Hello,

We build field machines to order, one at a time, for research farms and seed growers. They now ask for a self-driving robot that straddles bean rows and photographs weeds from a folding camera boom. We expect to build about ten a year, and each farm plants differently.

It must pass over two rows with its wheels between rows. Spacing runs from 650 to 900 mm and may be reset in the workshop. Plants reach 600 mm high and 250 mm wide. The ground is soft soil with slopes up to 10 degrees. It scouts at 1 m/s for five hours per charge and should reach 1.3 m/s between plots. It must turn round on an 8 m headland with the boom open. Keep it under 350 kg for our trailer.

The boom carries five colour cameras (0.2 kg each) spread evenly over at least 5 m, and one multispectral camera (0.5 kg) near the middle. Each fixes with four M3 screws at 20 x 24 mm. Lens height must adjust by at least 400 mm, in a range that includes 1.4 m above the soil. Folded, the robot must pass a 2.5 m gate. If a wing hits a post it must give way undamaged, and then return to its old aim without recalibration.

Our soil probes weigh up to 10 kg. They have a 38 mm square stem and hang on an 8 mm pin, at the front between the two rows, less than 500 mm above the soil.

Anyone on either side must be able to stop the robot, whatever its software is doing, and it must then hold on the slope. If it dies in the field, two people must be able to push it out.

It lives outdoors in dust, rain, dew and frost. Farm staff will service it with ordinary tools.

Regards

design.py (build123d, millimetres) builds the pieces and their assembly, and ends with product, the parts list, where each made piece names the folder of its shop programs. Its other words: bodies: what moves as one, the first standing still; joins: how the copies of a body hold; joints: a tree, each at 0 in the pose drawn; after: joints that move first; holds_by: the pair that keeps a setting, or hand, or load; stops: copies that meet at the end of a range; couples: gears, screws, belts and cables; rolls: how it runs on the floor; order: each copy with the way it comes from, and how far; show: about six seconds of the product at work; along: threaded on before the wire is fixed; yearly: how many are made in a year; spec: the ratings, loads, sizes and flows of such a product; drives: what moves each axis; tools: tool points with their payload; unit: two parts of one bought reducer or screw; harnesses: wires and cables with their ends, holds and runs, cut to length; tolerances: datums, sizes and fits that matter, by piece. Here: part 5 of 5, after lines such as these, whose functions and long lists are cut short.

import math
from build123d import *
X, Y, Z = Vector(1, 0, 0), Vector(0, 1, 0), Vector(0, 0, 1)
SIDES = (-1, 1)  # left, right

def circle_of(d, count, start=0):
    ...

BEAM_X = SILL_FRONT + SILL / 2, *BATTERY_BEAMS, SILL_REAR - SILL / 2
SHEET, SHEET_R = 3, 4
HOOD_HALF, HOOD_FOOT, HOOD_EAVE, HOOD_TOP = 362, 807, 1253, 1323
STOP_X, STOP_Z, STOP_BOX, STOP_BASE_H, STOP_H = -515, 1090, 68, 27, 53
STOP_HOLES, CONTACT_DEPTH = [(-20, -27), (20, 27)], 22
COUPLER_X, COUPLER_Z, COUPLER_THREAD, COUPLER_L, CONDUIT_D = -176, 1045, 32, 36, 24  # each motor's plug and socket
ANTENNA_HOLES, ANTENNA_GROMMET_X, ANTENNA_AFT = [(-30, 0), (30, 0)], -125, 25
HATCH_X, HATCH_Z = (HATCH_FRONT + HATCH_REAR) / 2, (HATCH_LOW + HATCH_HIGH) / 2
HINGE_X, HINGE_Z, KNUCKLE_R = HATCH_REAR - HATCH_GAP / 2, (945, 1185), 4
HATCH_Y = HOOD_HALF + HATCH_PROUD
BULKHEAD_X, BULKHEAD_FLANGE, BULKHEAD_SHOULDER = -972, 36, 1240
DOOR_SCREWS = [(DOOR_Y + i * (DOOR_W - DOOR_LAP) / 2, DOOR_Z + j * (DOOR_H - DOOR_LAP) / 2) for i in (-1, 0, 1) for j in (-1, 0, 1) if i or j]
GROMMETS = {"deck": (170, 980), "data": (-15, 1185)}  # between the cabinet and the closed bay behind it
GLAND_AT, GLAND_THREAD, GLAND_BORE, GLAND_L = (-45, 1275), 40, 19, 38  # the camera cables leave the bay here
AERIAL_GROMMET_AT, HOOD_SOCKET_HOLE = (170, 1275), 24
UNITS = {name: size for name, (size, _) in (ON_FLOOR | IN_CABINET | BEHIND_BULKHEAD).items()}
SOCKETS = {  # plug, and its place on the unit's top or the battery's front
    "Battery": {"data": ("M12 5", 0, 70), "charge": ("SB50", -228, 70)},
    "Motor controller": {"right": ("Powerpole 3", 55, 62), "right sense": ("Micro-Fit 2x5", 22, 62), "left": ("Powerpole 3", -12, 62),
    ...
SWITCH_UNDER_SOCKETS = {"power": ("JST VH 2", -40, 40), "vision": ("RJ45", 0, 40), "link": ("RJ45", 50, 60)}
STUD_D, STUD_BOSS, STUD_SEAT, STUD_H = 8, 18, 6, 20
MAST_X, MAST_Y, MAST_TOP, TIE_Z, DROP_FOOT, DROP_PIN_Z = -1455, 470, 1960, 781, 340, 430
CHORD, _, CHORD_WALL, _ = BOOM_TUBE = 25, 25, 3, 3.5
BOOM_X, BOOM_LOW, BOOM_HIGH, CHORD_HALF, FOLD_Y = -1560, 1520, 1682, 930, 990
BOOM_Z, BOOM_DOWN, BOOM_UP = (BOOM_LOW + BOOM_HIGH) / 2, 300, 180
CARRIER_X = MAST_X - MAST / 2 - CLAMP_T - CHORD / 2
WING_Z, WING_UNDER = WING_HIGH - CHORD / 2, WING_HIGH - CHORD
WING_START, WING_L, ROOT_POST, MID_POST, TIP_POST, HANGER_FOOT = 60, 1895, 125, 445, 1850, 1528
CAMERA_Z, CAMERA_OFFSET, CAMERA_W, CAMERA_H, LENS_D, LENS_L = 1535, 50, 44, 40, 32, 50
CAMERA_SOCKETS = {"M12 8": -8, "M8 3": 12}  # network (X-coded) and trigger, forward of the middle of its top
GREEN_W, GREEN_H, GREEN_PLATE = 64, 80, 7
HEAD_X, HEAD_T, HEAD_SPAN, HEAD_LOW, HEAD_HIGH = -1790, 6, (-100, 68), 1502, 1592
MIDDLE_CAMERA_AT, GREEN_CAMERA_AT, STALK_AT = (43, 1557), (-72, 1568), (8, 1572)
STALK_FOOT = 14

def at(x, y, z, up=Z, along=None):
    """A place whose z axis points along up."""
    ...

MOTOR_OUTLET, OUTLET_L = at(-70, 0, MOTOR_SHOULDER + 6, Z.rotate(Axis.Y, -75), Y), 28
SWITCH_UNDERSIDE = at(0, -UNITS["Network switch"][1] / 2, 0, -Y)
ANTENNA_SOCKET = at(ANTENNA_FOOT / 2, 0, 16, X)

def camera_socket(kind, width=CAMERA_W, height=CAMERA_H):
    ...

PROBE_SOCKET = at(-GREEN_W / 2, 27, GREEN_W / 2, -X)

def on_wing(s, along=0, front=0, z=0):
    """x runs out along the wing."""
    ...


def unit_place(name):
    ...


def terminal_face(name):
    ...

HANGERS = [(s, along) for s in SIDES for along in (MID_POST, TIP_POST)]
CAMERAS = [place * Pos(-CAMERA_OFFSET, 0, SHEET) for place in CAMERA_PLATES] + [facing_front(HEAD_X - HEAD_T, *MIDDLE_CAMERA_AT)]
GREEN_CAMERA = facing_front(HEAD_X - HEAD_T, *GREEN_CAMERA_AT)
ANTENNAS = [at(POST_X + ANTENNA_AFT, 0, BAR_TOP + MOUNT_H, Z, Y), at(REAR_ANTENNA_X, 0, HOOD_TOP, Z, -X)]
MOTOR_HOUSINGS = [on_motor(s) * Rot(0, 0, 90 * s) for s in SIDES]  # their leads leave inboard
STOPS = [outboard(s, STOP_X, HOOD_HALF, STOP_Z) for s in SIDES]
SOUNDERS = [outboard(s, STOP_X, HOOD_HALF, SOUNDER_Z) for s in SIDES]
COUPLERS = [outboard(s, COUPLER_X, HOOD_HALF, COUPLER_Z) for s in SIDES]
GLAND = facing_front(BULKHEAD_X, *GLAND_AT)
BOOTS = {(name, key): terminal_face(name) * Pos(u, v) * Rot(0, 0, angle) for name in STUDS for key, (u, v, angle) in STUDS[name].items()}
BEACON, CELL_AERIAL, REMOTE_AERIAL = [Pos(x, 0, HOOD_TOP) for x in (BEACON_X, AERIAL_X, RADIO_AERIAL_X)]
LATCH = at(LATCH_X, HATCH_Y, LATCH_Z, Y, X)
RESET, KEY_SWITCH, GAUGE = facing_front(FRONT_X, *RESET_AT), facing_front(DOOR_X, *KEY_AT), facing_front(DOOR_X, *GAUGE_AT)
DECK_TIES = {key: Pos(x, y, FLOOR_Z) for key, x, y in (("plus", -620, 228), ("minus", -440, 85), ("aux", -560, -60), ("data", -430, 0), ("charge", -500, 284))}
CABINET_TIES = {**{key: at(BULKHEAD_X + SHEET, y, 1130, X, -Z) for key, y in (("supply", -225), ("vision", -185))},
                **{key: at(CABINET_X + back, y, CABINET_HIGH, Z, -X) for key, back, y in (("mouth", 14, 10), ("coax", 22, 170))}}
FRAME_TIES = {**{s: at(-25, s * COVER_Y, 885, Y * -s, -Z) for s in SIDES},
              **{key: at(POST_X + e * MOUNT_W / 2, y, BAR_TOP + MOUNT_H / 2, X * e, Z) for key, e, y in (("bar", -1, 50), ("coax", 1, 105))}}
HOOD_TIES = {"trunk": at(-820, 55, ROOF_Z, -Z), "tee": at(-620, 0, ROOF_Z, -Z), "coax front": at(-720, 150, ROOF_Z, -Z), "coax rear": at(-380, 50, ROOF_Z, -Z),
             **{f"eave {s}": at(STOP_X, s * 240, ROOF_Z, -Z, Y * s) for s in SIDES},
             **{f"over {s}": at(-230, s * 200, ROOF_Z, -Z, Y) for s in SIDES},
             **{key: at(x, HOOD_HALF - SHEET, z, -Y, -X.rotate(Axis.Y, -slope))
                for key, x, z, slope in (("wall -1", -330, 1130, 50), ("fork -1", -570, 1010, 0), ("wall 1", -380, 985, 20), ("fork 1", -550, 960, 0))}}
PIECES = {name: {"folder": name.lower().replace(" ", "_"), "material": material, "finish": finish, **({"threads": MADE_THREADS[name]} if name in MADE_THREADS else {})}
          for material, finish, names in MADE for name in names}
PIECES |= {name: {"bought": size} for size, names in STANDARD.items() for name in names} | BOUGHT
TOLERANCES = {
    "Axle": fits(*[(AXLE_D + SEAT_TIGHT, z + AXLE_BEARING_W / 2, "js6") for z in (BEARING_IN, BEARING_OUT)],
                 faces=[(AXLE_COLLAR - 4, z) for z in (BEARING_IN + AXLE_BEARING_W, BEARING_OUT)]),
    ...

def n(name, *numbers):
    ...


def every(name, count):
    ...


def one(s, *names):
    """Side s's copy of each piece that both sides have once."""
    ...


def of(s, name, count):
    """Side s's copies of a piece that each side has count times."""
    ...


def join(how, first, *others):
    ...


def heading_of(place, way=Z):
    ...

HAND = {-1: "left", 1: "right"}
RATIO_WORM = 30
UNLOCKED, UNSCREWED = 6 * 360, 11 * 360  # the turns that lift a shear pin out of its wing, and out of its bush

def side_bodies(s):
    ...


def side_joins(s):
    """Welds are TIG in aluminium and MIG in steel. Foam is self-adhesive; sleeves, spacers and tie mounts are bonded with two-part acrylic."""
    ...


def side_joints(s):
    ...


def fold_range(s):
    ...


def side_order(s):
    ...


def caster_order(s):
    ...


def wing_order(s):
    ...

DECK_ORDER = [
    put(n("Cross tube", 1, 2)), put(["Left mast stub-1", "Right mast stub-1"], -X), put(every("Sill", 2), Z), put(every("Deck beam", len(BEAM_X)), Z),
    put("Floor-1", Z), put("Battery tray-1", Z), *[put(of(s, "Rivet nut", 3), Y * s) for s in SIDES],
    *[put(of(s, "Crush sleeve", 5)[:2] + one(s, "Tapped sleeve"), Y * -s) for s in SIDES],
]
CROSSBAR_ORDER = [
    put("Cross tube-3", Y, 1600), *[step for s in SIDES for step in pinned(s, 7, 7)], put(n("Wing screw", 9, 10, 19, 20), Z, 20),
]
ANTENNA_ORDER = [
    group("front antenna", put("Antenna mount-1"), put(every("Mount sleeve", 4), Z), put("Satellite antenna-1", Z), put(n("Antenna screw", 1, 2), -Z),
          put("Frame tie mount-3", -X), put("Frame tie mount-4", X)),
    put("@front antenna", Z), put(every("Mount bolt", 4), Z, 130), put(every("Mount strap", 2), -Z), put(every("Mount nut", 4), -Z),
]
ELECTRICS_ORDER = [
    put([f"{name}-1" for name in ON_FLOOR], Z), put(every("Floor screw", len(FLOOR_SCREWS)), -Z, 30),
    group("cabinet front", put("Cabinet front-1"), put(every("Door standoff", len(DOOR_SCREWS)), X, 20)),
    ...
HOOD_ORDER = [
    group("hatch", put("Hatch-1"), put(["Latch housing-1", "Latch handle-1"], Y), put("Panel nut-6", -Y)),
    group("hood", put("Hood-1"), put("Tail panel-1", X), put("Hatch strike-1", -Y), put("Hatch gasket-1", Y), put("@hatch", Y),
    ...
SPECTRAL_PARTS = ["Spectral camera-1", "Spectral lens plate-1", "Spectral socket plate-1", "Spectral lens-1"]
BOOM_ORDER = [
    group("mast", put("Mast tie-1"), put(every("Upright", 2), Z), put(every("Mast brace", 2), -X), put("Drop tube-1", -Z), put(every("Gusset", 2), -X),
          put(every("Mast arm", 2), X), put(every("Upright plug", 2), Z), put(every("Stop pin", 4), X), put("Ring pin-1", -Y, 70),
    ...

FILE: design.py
# Wiring
#
# Rail   Source                                              Current  Feeds
# 48 V   battery, 100 A fuse, isolator, contactors A and B   48 A     motor controller's power stage; 94 A at peak torque
# 48 V   isolator, fuse block with three 5 A fuses            5 A     both converters; motor controller's logic and precharge
# 24 V   converter 24 V, 3 A fuse on the interface board      2 A     safety relay, contactor coils, beacon, sounders, gauge, navigation computer
# 24 V   converter 24 V, 2.5 A fuse there, safety relay       1.6 A   both brakes
# 12 V   converter 12 V                                       8 A     vision computer, network switch
# 5 V    navigation computer, by USB                          1 A     satellite receiver, radio, inertial unit
# 48 V   network switch, by PoE                               0.5 A   six cameras
#
# Part                              Driver or input                                      Harness
# motors, three phases each         motor controller, channels 1 and 2                   Left and Right motor, Left and Right drive
# brakes, Hall sensors, encoders    motor controller, brake outputs and sense inputs     Left and Right motor, Left and Right drive
# stop buttons, two NC channels     safety relay, both inputs                            Hood, Hood link, Safety
# contactor coils, torque off       safety relay, contacts 1 and 2                       Safety, Deck control
# brake supply                      safety relay, contact 3                              Safety, Deck control
# reset button                      safety relay, through both mirror contacts           Panel, Deck control, Safety
# key                               the battery's BMS, which switches every rail         Panel, Battery data
# gauge                             interface board, from the BMS's charge count by CAN  Panel, Battery data
# beacon, sounders                  interface board, J3                                  Hood link, Hood
# cameras                           network switch                                       Cameras
# daylight probe                    spectral camera                                      Daylight probe
# The charger stays at the farm and plugs in through the hatch.
# Either stop button drops the safety relay: torque goes off, both contactors open and the brakes lose their supply, whatever the software does.
# Only the reset button brings the relay back, and not while a contactor is welded. The board can only keep the coils off, as it does until the precharge is done.
# The board's firmware and the computers' software are not part of this design.

FREE_LENGTHS = {  # mm from each end or hold to the next, run by run
    "Battery plus": [140], "Fuse to isolator": [215, 200], "Isolator to contactor": [111], "Contactor link": [140], "Controller plus": [140],
    "Controller minus": [260, 195], "Fuse block plus": [285], "Fuse block minus": [385, 330], "Charging": [265, 220], "Converter feed": [70, 80, 195],
    "Controller logic": [195], "Board supply": [530], "Attachment supply": [125, 125, 285], "Deck control": [245, 95, 275, 225], "Battery data": [830, 180],
    "Safety": [160, 75, 150], "Hood link": [165], "Computer": [280], "Satellite receiver USB": [490], "Radio USB": [350], "Inertial unit USB": [210],
    "Computer network": [395], "Vision network": [110, 285], "Left drive": [340, 415, 285, 290, 285, 310], "Right drive": [255, 180, 240, 260],
    "Left motor": [315, 470], "Right motor": [315, 470], "Hood": [280, 220, 200, 300, 175, 325, 300, 175, 325], "Front antenna": [165, 200, 240, 80],
    "Rear antenna": [270, 375, 300, 90], "Cell aerial": [175], "Remote aerial": [220], "Panel": [130, 150, 400, 315], "Daylight probe": [160],
    "Cameras": [160, 200, 240, 280, 320, 360, 430, 158, 198, 547, 585, 263, 253, 253, 415, 370, 265, 175, 240, 295, 250, 305, 267, 440, 157, 257, 283, 283, 283,
                314, 140, 125, 356, 140, 125, 356, 267, 445, 217, 197, 283, 283, 283, 374, 165, 69, 474, 165, 69, 474],
}
POWER_WIRE = "25 mm2 silicone "
NETWORK, COAX, USB = {"kind": "Cat6 black", "d": 5.5, "amps": 0.2}, {"kind": "coax", "d": 2.8}, {"kind": "USB cable black", "d": 3.5, "amps": 0.6}


def point_on(place, x=0, y=0, z=0):
    return (place * Pos(x, y, z)).position


def end_on(copy, by, place, **more):
    return {"on": copy, "by": by, "at": place.position, "out": heading_of(place), "row": heading_of(place, X), **more}


def plug(name, key, **more):
    kind, u, v = SOCKETS[name][key]
    return end_on(f"{name}-1", kind, terminal_face(name) * Pos(u, v), keyed=f"marked {key}", **more)


def switch_plug(key):
    kind, u, v = SWITCH_UNDER_SOCKETS[key]
    return end_on("Network switch-1", kind, unit_place("Network switch") * SWITCH_UNDERSIDE * Pos(u, v), keyed=f"marked {key}")


def stud(name, key):
    return {"on": f"{name}-1", "by": f"ring M{STUD_D}", "at": point_on(BOOTS[name, key], z=STUD_SEAT), "out": heading_of(BOOTS[name, key], X), "row": heading_of(BOOTS[name, key])}


def on_board(ref):
    return {"board": "Interface board-1", "ref": ref}


def lead(copy, place, depth=18, by="lead"):
    return end_on(copy, by, place * at(0, 0, -depth, -Z))


def tie(copy, where, along):
    return {"tie": copy, "at": Vector(where), "along": along}


def mounted(kind, table, key, d, way=1):
    return tie(f"{kind} tie mount-{list(table).index(key) + 1}", point_on(table[key], z=6 + d / 2), heading_of(table[key], X * way))


def breakout(x, y, z, along):
    return {"at": Vector(x, y, z), "along": along}


def through(key, u=0, v=0):
    """Points rearward through one of the bulkhead's grommets."""
    return [Vector(BULKHEAD_X + x, GROMMETS[key][0] + u, GROMMETS[key][1] + v) for x in (-12, 15)]


def harness(name, after, ends, runs, holds=None, **conductors):
    """A run lists its ends, holds and points, then its cover if it has one; the free lengths are filled in."""
    lengths, laid = iter(FREE_LENGTHS.get(name, ())), []
    for run in runs:
        cover = run[-1] if isinstance(run[-1], dict) else {}
        *stops, last = run[:-1] if cover else run
        laid.append({"via": [item for stop in stops for item in ([stop, next(lengths, 0)] if isinstance(stop, str) else [stop])] + [last], **cover})
    return {"name": name, "after": after, "ends": ends, "holds": holds or {}, "runs": laid, **conductors}


def cable(name, after, kind, a, b, *way, **holds):
    return harness(name, after, {"a": a, "b": b}, [["a", *way, "b"]], holds, cables=[{**kind, "from": "a", "to": "b"}])


def power(name, net, a, b, *way, amps=48, **holds):
    return harness(name, DECK_DONE, {"a": a, "b": b}, [["a", *way, "b"]], holds, wires=[[net, "a.1", "b.1", POWER_WIRE + ("black" if net == "GND" else "red"), amps]])


def pair(nets, a, b, size, amps, first=1, colours=("red", "black")):
    return [[net, f"{a}.{first + k}", f"{b}.{k + 1}", f"{size} {colour}", amps] for k, (net, colour) in enumerate(zip(nets, colours))]


def straight(nets, a, b, size, first=1):
    """Wires from pin to pin, a's counted from first; nets lists each one's net, colour and current."""
    return [[net, f"{a}.{first + k}", f"{b}.{k + 1}", f"{size} {colour}", amps] for k, (net, colour, amps) in enumerate(nets)]


def motor_conductors(s, source, phases, sense, first):
    """Three phases, 21 A and 39 at peak, and the screened cable, whose pins at sense count from first."""
    signals = ("5V", "0V", "HALL_U", "HALL_V", "HALL_W", "ENCODER_A", "ENCODER_B", "HEAT", "BRAKE+", "BRAKE-")
    colours = ("red", "black", "yellow", "green", "blue", "white", "grey", "violet", "brown", "pink")
    return {"wires": straight([(f"{HAND[s]} {phase}", colour, 21) for phase, colour in zip("UVW", colours[2:])], source, phases, "AWG10 silicone"),
            "cables": [{"kind": "10x0.25 screened cable", "d": 6.5, "from": source, "to": sense,
                        "cores": [[f"{HAND[s]} {net}", str(k + 4), str(k + first), colour, 0.8 if "BRAKE" in net else 0.05] for k, (net, colour) in enumerate(zip(signals, colours))]}]}


def motor_harness(s):
    """From the motor to its plug on the hood's side."""
    outlet = MOTOR_HOUSINGS[s > 0] * MOTOR_OUTLET * Pos(0, 0, OUTLET_L)
    return harness(
        f"{HAND[s].capitalize()} motor", *one(s, "Motor plug"),
        {"motor": end_on(*one(s, "Motor housing"), "mould", outlet),
         "plug": end_on(*one(s, "Motor socket"), "M40 13", COUPLERS[s > 0] * Pos(0, 0, COUPLER_L), drawn=one(s, "Motor plug")[0])},
        [["motor", (25, s * 488, 1085), "leg", (-85, s * 500, 815), (-160, s * 490, 870), (COUPLER_X, s * 455, 990), "plug", {"cover": "conduit 18"}]],
        {"leg": mounted("Frame", FRAME_TIES, s, CONDUIT_D)}, **motor_conductors(s, "motor", "plug", "plug", 4))


def drive_harness(s):
    """Inside the hood, from a motor's socket to the controller, which stands just behind the hatch; the left one crosses under the roof."""
    side, over = HAND[s], [(COUPLER_X - 10, -300, 1150), "over -1", "over 1"] if s < 0 else [(COUPLER_X - 60, 302, COUPLER_Z - 10)]
    return harness(
        f"{side.capitalize()} drive", HOOD_WIRED,
        {"socket": lead(*one(s, "Motor socket"), COUPLERS[s > 0], 14, "mould"), "phases": plug("Motor controller", side, after=HOOD_DONE),
         "sense": plug("Motor controller", f"{side} sense", after=HOOD_DONE)},
        [["socket", *over, f"wall {s}", f"fork {s}", {"cover": "spiral"}], [f"fork {s}", "phases"], [f"fork {s}", "sense"]],
        {key: mounted("Hood", HOOD_TIES, key, 15) for key in (*over[1:], f"wall {s}", f"fork {s}")}, **motor_conductors(s, "socket", "phases", "sense", 1))


def camera_harness():
    """A network and a trigger cable to each camera, with slack for the boom's travel, a loop at each hinge and a spare turn at each wing camera."""
    beside = CHORD / 2 + 5
    ends = {f"port {k + 1}": plug("Network switch", f"camera {k + 1}", fitted_in_place=True) for k in range(6)}
    for name, kind in zip(("camera", "trigger"), CAMERA_SOCKETS):
        ends |= {f"{name} {k + 1}": end_on(f"Camera-{k + 1}", kind, place * camera_socket(kind)) for k, place in enumerate(CAMERAS)}
        ends[f"{name} 6"] = end_on("Spectral socket plate-1", kind, GREEN_CAMERA * camera_socket(kind, GREEN_W, GREEN_H), keyed="green band")
    ends["triggers"] = plug("Network switch", "triggers", fitted_in_place=True)
    holds = {"fan": breakout(-835, *GLAND_AT, -X), "gland": {"by": "Cable gland-1", "at": point_on(GLAND, z=GLAND_L / 2), "along": -X},
             "mouth": mounted("Cabinet", CABINET_TIES, "mouth", GLAND_BORE),
             "bar": mounted("Frame", FRAME_TIES, "bar", GLAND_BORE),
             "carrier": tie("Carrier tube-1", (CARRIER_X + beside + 5, -300, BOOM_LOW), -Y),
             **{name: tie("Centre chord-2", (BOOM_X, y, BOOM_HIGH + beside), Y) for name, y in (("middle", -220), ("across", 40), ("onward", 290))},
             "top": tie("Truss post-8", (BOOM_X - beside, 0, BOOM_Z + 30), -Z),
             "arm": tie("Camera arm-1", (HEAD_X + 100, -CHORD, BOOM_LOW + beside), -X)}
    runs = [*[[f"port {k + 1}", "fan"] for k in range(6)], ["triggers", "fan", TIED], ["fan", "gland"], ["gland", "mouth"],
            ["mouth", (-1260, 35, 1238), (-1292, 50, 1170), (-1345, 50, 1120), (-1398, 50, 1175), "bar", TIED],
            ["bar", (-1400, 45, 1470), (-1335, -30, 1560), (-1400, -180, 1555), "carrier", TIED],
            ["middle", "across", "onward", "right 540", TIED],
            ["carrier", (-1470, -385, BOOM_Z), (-1478, -405, BOOM_HIGH + 25), "left 540", TIED],
            ["carrier", (-1470, -350, BOOM_Z), (-1478, -320, BOOM_HIGH + 25), "middle", (BOOM_X - 25, -60, BOOM_HIGH + 12), "top", "arm", TIED],
            ["arm", (-1750, 30, 1600), (-1785, 42, 1655), "camera 5"], ["arm", (-1745, 35, 1615), (-1795, 45, 1672), "trigger 5"],
            ["arm", (-1750, -45, 1630), (-1790, -62, 1680), "camera 6"], ["arm", (-1745, -50, 1640), (-1800, -62, 1698), "trigger 6"]]
    for s in SIDES:
        side, chord = HAND[s], one(s, "Wing chord")[0]
        out = heading_of(on_wing(s), X)
        holds |= {f"{side} {y}": tie("Centre chord-2", (BOOM_X - front, s * y, BOOM_HIGH + beside - front), Y * s) for y, front in ((540, 0), (800, beside))}
        holds |= {f"{side} wing {along}": tie(chord, on_wing(s, along, beside, WING_Z).position, out) for along in (190, 600, 880, 1160, 1440)}
        runs.append([f"{side} 540", (BOOM_X - beside, s * 670, BOOM_HIGH + beside), f"{side} 800",
                     on_wing(s, 0, 45, BOOM_Z).position, f"{side} wing 190", f"{side} loop {MID_POST}", TIED])
        runs.append([f"{side} loop {MID_POST}", *[f"{side} wing {along}" for along in (600, 880, 1160, 1440)], f"{side} loop {TIP_POST}"])
        for hanger, post in ((MID_POST, "Mid post"), (TIP_POST, "Tip hanger")):
            k, level, r = HANGERS.index((s, hanger)) + 1, WING_Z - 45, 62
            reach = r + s * CAMERA_OFFSET / 2
            holds[f"{side} loop {hanger}"] = tie(chord, on_wing(s, hanger - 70 + 30 * s, beside, WING_Z).position, out)
            holds[f"{side} drop {hanger}"] = tie(*one(s, post), on_wing(s, hanger, beside - 2, level).position, -Z)
            turn = [(hanger - r + u, beside, level - v) for u, v in circle_of(2 * r, 12)[1:7]]
            turn += [(hanger - 2 * r + reach - u, beside + 12, level + v * min(1, r / reach)) for u, v in circle_of(2 * reach, 12)[1:7]]
            runs += [[f"{side} loop {hanger}", f"trigger {k}"], [f"{side} loop {hanger}", f"{side} drop {hanger}"],
                     [f"{side} drop {hanger}", *[on_wing(s, *p).position for p in turn], f"camera {k}", {"dressed": True}]]
    cables = [{**NETWORK, "from": f"port {k + 1}", "to": f"camera {k + 1}"} for k in range(6)]
    cables += [{"kind": "2x0.14 cable black", "d": 3.2, "from": "triggers", "to": f"trigger {k + 1}",
                "cores": [[f"TRIGGER_{k + 1}", str(k + 1), "1", "brown", 0.02], ["TRIGGER_RETURN", str(k + 7), "3", "blue", 0.02]]} for k in range(6)]
    return harness("Cameras", "Shear pin-2", ends, runs, holds, cables=cables)


DECK_DONE, CABINET_DONE, HOOD_WIRED, HOOD_DONE = "Deck tie mount-1", "Panel nut-7", f"Hood tie mount-{len(HOOD_TIES)}", "Hood screw-10"
BRAID, TIED = {"cover": "braid"}, {"cover": "ties"}
STOP_NETS = [("TEST_A", "orange", 0.05), ("STOP_A", "orange", 0.05), ("TEST_B", "violet", 0.05), ("STOP_B", "violet", 0.05)]
WARNING_NETS = [("+24V", "red", 0.4), ("BEACON", "black", 0.4), *[("+24V", "red", 0.1), ("SOUNDER", "black", 0.1)] * 2]
HARNESSES = [
    power("Battery plus", "BATTERY", stud("Battery", "plus"), stud("Main fuse", "in"), amps=53),
    power("Fuse to isolator", "FUSED", stud("Main fuse", "out"), stud("Isolator", "in"), "floor", amps=53, floor=mounted("Deck", DECK_TIES, "plus", 9, -1)),
    power("Isolator to contactor", "+48V", stud("Isolator", "out"), stud("Contactor A", "in")),
    power("Contactor link", "LINK", stud("Contactor A", "out"), stud("Contactor B", "in")),
    power("Controller plus", "DRIVE", stud("Contactor B", "out"), stud("Motor controller", "plus")),
    power("Controller minus", "GND", stud("Battery", "minus"), stud("Motor controller", "minus"), "floor", floor=mounted("Deck", DECK_TIES, "minus", 9, -1)),
    power("Fuse block plus", "+48V", stud("Isolator", "aux"), stud("Fuse block", "plus"), (-955, 245, 905), (-930, 130, 897), amps=5),
    power("Fuse block minus", "GND", stud("Battery", "aux"), stud("Fuse block", "minus"), "floor", (-790, -60, 890), amps=5, floor=mounted("Deck", DECK_TIES, "aux", 9, -1)),
    harness("Charging", DECK_DONE, {"battery": plug("Battery", "charge"), "socket": end_on("Charging socket-1", "lead", unit_place("Charging socket") * at(UNITS["Charging socket"][0] / 2, 0, 14, X))},
            [["battery", "floor", "socket"]], {"floor": mounted("Deck", DECK_TIES, "charge", 10, -1)}, wires=pair(("CHARGE", "GND"), "battery", "socket", "AWG10 silicone", 25)),
    harness("Converter feed", DECK_DONE, {"fuses": plug("Fuse block", "out"), "a": plug("Converter 24 V", "in"), "b": plug("Converter 12 V", "in")},
            [["fuses", "fork"], ["fork", "a"], ["fork", "b"]], {"fork": breakout(-908, -55, 935, -Y)},
            wires=pair(("48V_A", "GND"), "fuses", "a", "AWG18", 2.2) + pair(("48V_B", "GND"), "fuses", "b", "AWG18", 2.5, 3)),
    harness("Controller logic", DECK_DONE, {"fuses": plug("Fuse block", "logic"), "controller": plug("Motor controller", "logic")},
            [["fuses", (-810, 50, 955), "controller", {"cover": "twisted"}]], wires=pair(("48V_C", "GND"), "fuses", "controller", "AWG18", 1)),
    harness("Board supply", DECK_DONE, {"board": on_board("J1"), "source": plug("Converter 24 V", "out")},
            [["board", (-1025, 195, 1035), *through("deck", -8, 7), (-900, 60, 1005), "source", {"cover": "twisted"}]], wires=pair(("VIN", "GND"), "board", "source", "AWG18", 3.7)),
    harness("Attachment supply", DECK_DONE, {"source": plug("Converter 12 V", "out"), "vision": plug("Vision computer", "power"), "switch": switch_plug("power")},
            [["source", "vision"], ["switch", "wall", "source"]], {"wall": mounted("Cabinet", CABINET_TIES, "supply", 5)},
            wires=pair(("+12V", "GND"), "source", "vision", "AWG16", 5, 3) + pair(("+12V", "GND"), "source", "switch", "AWG16", 3)),
    harness("Deck control", DECK_DONE,
            {"board": on_board("J2"), "controller": plug("Motor controller", "control"),
             **{k: end_on(f"Contactor {k}-1", "lead", terminal_face(f"Contactor {k}") * Pos(0, 20)) for k in "AB"}},
            [["board", (-1050, 180, 1030), *through("deck", 7, 0), "fork", BRAID], ["fork", "A"], ["fork", (-800, 90, 975), "B", BRAID], ["fork", (-800, 150, 978), "controller"]],
            {"fork": breakout(-915, 176, 980, X)},
            wires=[wire for k, first in (("A", 1), ("B", 3)) for wire in pair((f"SAFE_{k}", f"COIL_{k}"), "board", k, "AWG20", 0.2, first, ("orange", "blue"))]
            + [[net, a, b, "AWG20 grey", 0.05] for net, a, b in (("MIRROR", "board.5", "A.3"), ("MIRROR_LINK", "A.4", "B.3"), ("READY", "B.4", "board.6"))],
            cables=[{"kind": "6x0.5 screened cable, twisted", "d": 7.2, "from": "board", "to": "controller",
                     "cores": [[net, str(k + 7), str(k + 1), colour, amps] for k, (net, colour, amps) in enumerate((
                         ("CANH", "yellow", 0.05), ("CANL", "green", 0.05), ("GND", "black", 1.6), ("SAFE_A", "grey", 0.02), ("SAFE_B", "pink", 0.02), ("BRAKE", "red", 1.6)))]}]),
    harness("Battery data", DECK_DONE, {"board": on_board("J7"), "battery": plug("Battery", "data")},
            [["board", (-1050, 145, 1025), *through("deck", -7, -7), (-800, 55, 990), (-600, 5, 950), "floor", "battery"]], {"floor": mounted("Deck", DECK_TIES, "data", 6)},
            cables=[{"kind": "5x0.34 screened cable, twisted", "d": 6.1, "from": "board", "to": "battery",
                     "cores": [[net, str(k + 1), pin, colour, 0.05] for k, (net, pin, colour) in enumerate((
                         ("CANH", "4", "yellow"), ("CANL", "5", "green"), ("GND", "3", "black"), ("WAKE", "2", "brown"), ("KEY", "1", "white")))]}]),
    harness("Safety", CABINET_DONE, {"board": on_board("J8"), **{key: plug("Safety relay", key) for key in SOCKETS["Safety relay"]}},
            [["board", "fork", BRAID], ["fork", "inputs"], ["fork", "outputs"]], {"fork": breakout(-1100, 240, 1050, -Z)},
            wires=straight([("+24V", "red", 0.1), ("GND", "black", 0.1), *STOP_NETS, ("MIRROR", "grey", 0.05), ("RESET", "grey", 0.05)], "board", "inputs", "AWG20")
            + straight([("+24V", "red", 0.2), ("SAFE_A", "orange", 0.2), ("+24V", "red", 0.2), ("SAFE_B", "violet", 0.2), ("BRAKE_FEED", "brown", 1.6), ("BRAKE", "brown", 1.6)],
                       "board", "outputs", "AWG20", 9)),
    harness("Hood link", CABINET_DONE, {"board": on_board("J3"), "socket": lead("Hood socket-1", unit_place("Hood socket"), 8)},
            [["board", (-1040, 95, 1115), "socket", BRAID]], wires=straight(STOP_NETS + WARNING_NETS, "board", "socket", "AWG20")),
    harness("Computer", CABINET_DONE, {"board": on_board("J5"), "computer": plug("Navigation computer", "power")},
            [["board", (-1075, 30, 1135), "computer", {"cover": "twisted"}]],
            wires=straight([("+24V", "red", 0.9), ("GND", "black", 0.9), ("CANH", "yellow", 0.05), ("CANL", "green", 0.05)], "board", "computer", "AWG22")),
    cable("Satellite receiver USB", CABINET_DONE, USB, plug("Navigation computer", "receiver"), plug("Satellite receiver", "usb"),
          (-1100, -55, 1200), *through("data", 8, -2), (-905, 40, 1165), (-885, 130, 1160)),
    cable("Radio USB", CABINET_DONE, USB, plug("Navigation computer", "radio"), plug("Radio", "usb"), (-1085, -48, 1196), *through("data", -2, 8), (-885, 25, 1195)),
    cable("Inertial unit USB", CABINET_DONE, USB, plug("Navigation computer", "inertial"), plug("Inertial unit", "usb")),
    cable("Computer network", CABINET_DONE, NETWORK, plug("Navigation computer", "net"), switch_plug("link"),
          (-1095, -55, 1170), *through("data", -5, -6), (-920, -55, 1172), (-909, -110, 1180)),
    cable("Vision network", DECK_DONE, NETWORK, switch_plug("vision"), plug("Vision computer", "net"), "wall", (-860, -178, 1040), wall=mounted("Cabinet", CABINET_TIES, "vision", 6)),
    *[lay(s) for lay in (drive_harness, motor_harness) for s in SIDES],
    harness("Hood", HOOD_WIRED,
            {"plug": plug("Hood socket", "hood", after=HOOD_DONE), "beacon": lead("Beacon base-1", BEACON, by="spade 4.8"),
             **{f"{HAND[s]} sounder": lead(*one(s, "Sounder"), SOUNDERS[s > 0], by="spade 4.8") for s in SIDES},
             **{HAND[s]: end_on(*one(s, "Emergency stop button"), "spring", STOPS[s > 0] * at(0, 0, STOP_H - CONTACT_DEPTH, -Z)) for s in SIDES}},
            [["plug", (-865, 52, 1140), (-860, 55, 1270), "trunk", "tee", BRAID], ["beacon", (-915, 25, 1262), "trunk"],
             *[run for s in SIDES for run in (["tee", f"{HAND[s]} eave", BRAID], [f"{HAND[s]} eave", f"{HAND[s]} sounder"],
                                              [f"{HAND[s]} eave", (STOP_X + 15, s * 295, 1200), (STOP_X, s * 335, STOP_Z), HAND[s], BRAID])]],
            {"trunk": mounted("Hood", HOOD_TIES, "trunk", 8), "tee": mounted("Hood", HOOD_TIES, "tee", 8),
             **{f"{HAND[s]} eave": mounted("Hood", HOOD_TIES, f"eave {s}", 7) for s in SIDES}},
            wires=[[net, a, b, f"AWG20 {colour}", 0.05] for k, first, colour in (("A", 1, "orange"), ("B", 3, "violet")) for net, a, b in (
                (f"TEST_{k}", f"plug.{first}", f"left.{first}"), (f"LOOP_{k}", f"left.{first + 1}", f"right.{first}"), (f"STOP_{k}", f"right.{first + 1}", f"plug.{first + 1}"))]
            + [wire for k, end in enumerate(("beacon", "left sounder", "right sounder")) for wire in straight(WARNING_NETS[2 * k:][:2], "plug", end, "AWG20", 5 + 2 * k)]),
    cable("Front antenna", "Mount nut-1", COAX, plug("Satellite receiver", "front"), end_on("Satellite antenna-1", "SMA", ANTENNAS[0] * ANTENNA_SOCKET),
          (-890, 182, 1235), "wall", "roof", (-1280, 125, 1275), "mount",
          wall={"by": "Aerial grommet-1", "at": Vector(BULKHEAD_X + SHEET / 2, *AERIAL_GROMMET_AT), "along": -X},
          roof=mounted("Cabinet", CABINET_TIES, "coax", 3), mount=mounted("Frame", FRAME_TIES, "coax", 3)),
    cable("Rear antenna", HOOD_WIRED, COAX, plug("Satellite receiver", "rear", after=HOOD_DONE), end_on("Satellite antenna-2", "SMA", ANTENNAS[1] * ANTENNA_SOCKET),
          "front", (STOP_X, 90, 1290), "rear", (-230, 15, 1280), (-160, 3, 1280), "roof",
          front=mounted("Hood", HOOD_TIES, "coax front", 3), rear=mounted("Hood", HOOD_TIES, "coax rear", 3),
          roof={"by": "Roof grommet-1", "at": Vector(ANTENNA_GROMMET_X, 0, HOOD_TOP - SHEET / 2), "along": Z}),
    *[cable(name, HOOD_WIRED, COAX, plug("Radio", key, after=HOOD_DONE), lead(f"{name}-1", place))
      for name, key, place in (("Cell aerial", "cell", CELL_AERIAL), ("Remote aerial", "remote", REMOTE_AERIAL))],
    harness("Panel", "Door gasket-1",
            {"board": on_board("J4"), "key": lead("Key switch-1", KEY_SWITCH, 30), "reset": lead("Reset button-1", RESET, 26), "gauge": lead("Battery gauge-1", GAUGE)},
            [["board", "fork", BRAID], ["fork", "key"], ["fork", "reset"], ["fork", "gauge"]], {"fork": breakout(-1090, 110, 1020, Vector(0, -1, -1).normalized())},
            wires=pair(("WAKE", "KEY"), "board", "key", "AWG22", 0.01, 1, ("brown", "white")) + pair(("READY", "RESET"), "board", "reset", "AWG22", 0.05, 3, ("grey", "grey"))
            + pair(("+24V", "GND", "GAUGE"), "board", "gauge", "AWG22", 0.02, 5, ("red", "black", "yellow"))),
    cable("Daylight probe", "Shear pin-2", COAX, end_on("Sensor stalk-1", "lead", at(HEAD_X + STALK_FOOT, *STALK_AT, X)),
          end_on("Spectral camera-1", "SMA", GREEN_CAMERA * PROBE_SOCKET), (-1752, 0, 1590), (-1780, -6, 1618), (-1818, 2, 1608)),
    camera_harness(),
]

product = {
    "name": "Agricultural field robot with camera boom",
    "yearly": 10,
    "pieces": PIECES,
    "tolerances": TOLERANCES,
    "bodies": {
        # On a jack, with its pins drawn, each side slides up to 100 in or out, in steps of 50; here both sides belong to the frame
        "frame": ["Cross tube-1"],
        **side_bodies(-1), **side_bodies(1),
        "boom": ["Arm post-1", "Arm strut-1", "Head plate-1", "Camera-5", "Camera lens-5", *SPECTRAL_PARTS, "Sensor stalk-1"]
        + [c for name, count in (("Carrier tube", 2), ("Centre chord", 2), ("Truss post", 9), ("Boom clamp plate", 4), ("Boom clamp bolt", 8), ("Boom clamp nut", 8),
                                 ("Truss spacer", 8), ("Truss bolt", 8), ("Truss nut", 8), ("Camera arm", 2), ("Hinge barrel", 2), ("Hinge bush", 4),
                                 ("Quadrant plate", 4), ("Index bush", 2), ("Index nut", 2), ("Head screw", 10)) for c in every(name, count)],
        "hatch": ["Hatch-1", "Latch housing-1", "Panel nut-6", *every("Hinge moving leaf", 2), *every("Hinge rivet", 4)],
        "latch": ["Latch handle-1", "Latch tongue-1", "Latch washer-1", "Latch screw-1"],
    },
    "joins": [
        *side_joins(-1), *side_joins(1),
        *join("weld", "Floor-1", "Battery tray-1", *every("Deck beam", len(BEAM_X))),
        *join("weld", "Hood-1", "Tail panel-1", "Hatch strike-1"),
        *join("glue", "Hatch strike-1", "Hatch gasket-1"),
        *join("clamp", "Bulkhead-1", "Edge seal-1"),
        *[[boot, f"{name}-1", "press"] for boot, (name, _) in zip(every("Terminal boot", len(BOOTS)), BOOTS)],
        *join("weld", "Cabinet shell-1", "Bulkhead-1", "Cabinet bottom-1", "Cabinet front-1"),
        *join("weld", "Cabinet bottom-1", "Bulkhead-1", "Cabinet front-1"),
        *join("press", "Bulkhead-1", *every("Bulkhead nut", 4), *every("Standoff", 4)),
        *join("press", "Cabinet front-1", *every("Door standoff", len(DOOR_SCREWS))),
        *join("glue", "Cabinet front-1", "Door gasket-1"),
        *join("glue", "Floor-1", *every("Deck tie mount", len(DECK_TIES))),
        *join("glue", "Battery tray-1", *every("Battery mat", 2)),
        *join("glue", "Bulkhead-1", *n("Cabinet tie mount", 1, 2)),
        *join("glue", "Cabinet shell-1", *n("Cabinet tie mount", 3, 4)),
        *join("glue", "Hood-1", *every("Hood tie mount", len(HOOD_TIES))),
        *join("glue", "Antenna mount-1", *every("Mount sleeve", 4), *n("Frame tie mount", 3, 4)),
        *join("weld", "Mast tie-1", "Drop tube-1"),
        *join("snap", "Drop tube-1", "Ring pin-1"),  # a sprung ball, not a barb, keeps it in
        *[j for post in n("Truss post", 7, 8, 9) for j in join("weld", post, *every("Centre chord", 2))],
        *join("weld", "Arm post-1", "Centre chord-1", "Arm strut-1"),
    ],
    "joints": [
        {"name": "boom height", "type": "slide", "on": "frame", "moves": "boom", "at": [MAST_X, 0, BOOM_Z], "axis": Z, "range": [-BOOM_DOWN, BOOM_UP],
         "holds_by": ["Boom clamp plate-2", "Upright-1"]},
        *side_joints(-1), *side_joints(1),
        {"name": "hatch", "type": "hinge", "on": "frame", "moves": "hatch", "at": [HINGE_X, HATCH_Y + KNUCKLE_R, HATCH_Z], "axis": -Z, "range": [0, 90], "after": {"latch": 90},
         "holds_by": ["Hinge fixed leaf-1", "Hinge moving leaf-1"]},
        {"name": "latch", "type": "hinge", "on": "hatch", "moves": "latch", "at": LATCH.position, "axis": Y, "holds_by": ["Latch housing-1", "Latch handle-1"]},
    ],
    "stops": [
        {"joint": "boom height", "at": -BOOM_DOWN, "between": ["Boom clamp plate-2", "Stop pin-1"]},
        {"joint": "boom height", "at": BOOM_UP, "between": ["Boom clamp plate-2", "Stop pin-2"]},
        *[{"joint": f"{HAND[s]} fold", "at": angle, "between": [*one(s, "Fold stop screw"), of(s, "Quadrant plate", 2)[1]]} for s in SIDES for angle in fold_range(s)],
        *[{"joint": f"{HAND[s]} release", "at": angle, "between": one(s, "Brake release", "Motor housing")} for s in SIDES for angle in (0, 90)],
        {"joint": "hatch", "at": 0, "between": ["Hatch-1", "Hatch gasket-1"]},
        {"joint": "hatch", "at": 90, "between": ["Hinge moving leaf-1", "Hinge fixed leaf-1"]},
    ],
    "couples": [couple for s in SIDES for couple in (
        {"follows": f"{HAND[s]} pinion", "drive": f"{HAND[s]} wheel", "between": one(s, "Pinion sprocket", "Axle sprocket"), "belt": one(s, "Chain")[0]},
        {"follows": f"{HAND[s]} rotor", "drive": f"{HAND[s]} pinion", "ratio": RATIO_WORM, "between": one(s, "Worm", "Worm wheel"), "unit": True})],
    "drives": [{"joint": f"{HAND[s]} wheel", "by": one(s, "Motor stator", "Motor rotor"), "rated": 134, "peak": 250, "speed": 300, "brake": True} for s in SIDES],
    "rolls": {"along": -X, "wheels": [[f"{HAND[s]} {joint}", *one(s, tyre)] for joint, tyre in (("wheel", "Drive tyre"), ("caster", "Caster tyre")) for s in SIDES]},
    "tools": [{"on": "Drop tube-1", "at": [MAST_X, 0, DROP_PIN_Z], "payload_kg": 10}],
    "order": [*DECK_ORDER, *side_order(-1), *side_order(1), *caster_order(-1), *caster_order(1), *CROSSBAR_ORDER, *ELECTRICS_ORDER,
              *ANTENNA_ORDER, *BOOM_ORDER, *wing_order(-1), *wing_order(1), *HOOD_ORDER],
    "harnesses": HARNESSES,
    # Only the wheels are driven: hands set the boom's height and fold the wings, and the soil turns the casters
    "show": [
        {"move": {"roll": 1500}, "seconds": 2},
        {"move": {"boom height": -250}, "seconds": 0.8},
        {"move": {"roll": 2400}, "seconds": 1.2},
        {"move": {"boom height": 0, "left swivel": 30, "right swivel": 30, "left lock": UNLOCKED, "right lock": UNLOCKED}, "seconds": 0.8},
        {"move": {"left fold": fold_range(-1)[1], "right fold": fold_range(1)[1]}, "seconds": 1.2},
    ],
    "spec": {"grams": 300000, "volts": 48, "watts": 750, "run_hours": 5, "use": "vehicle, outdoor"},
}
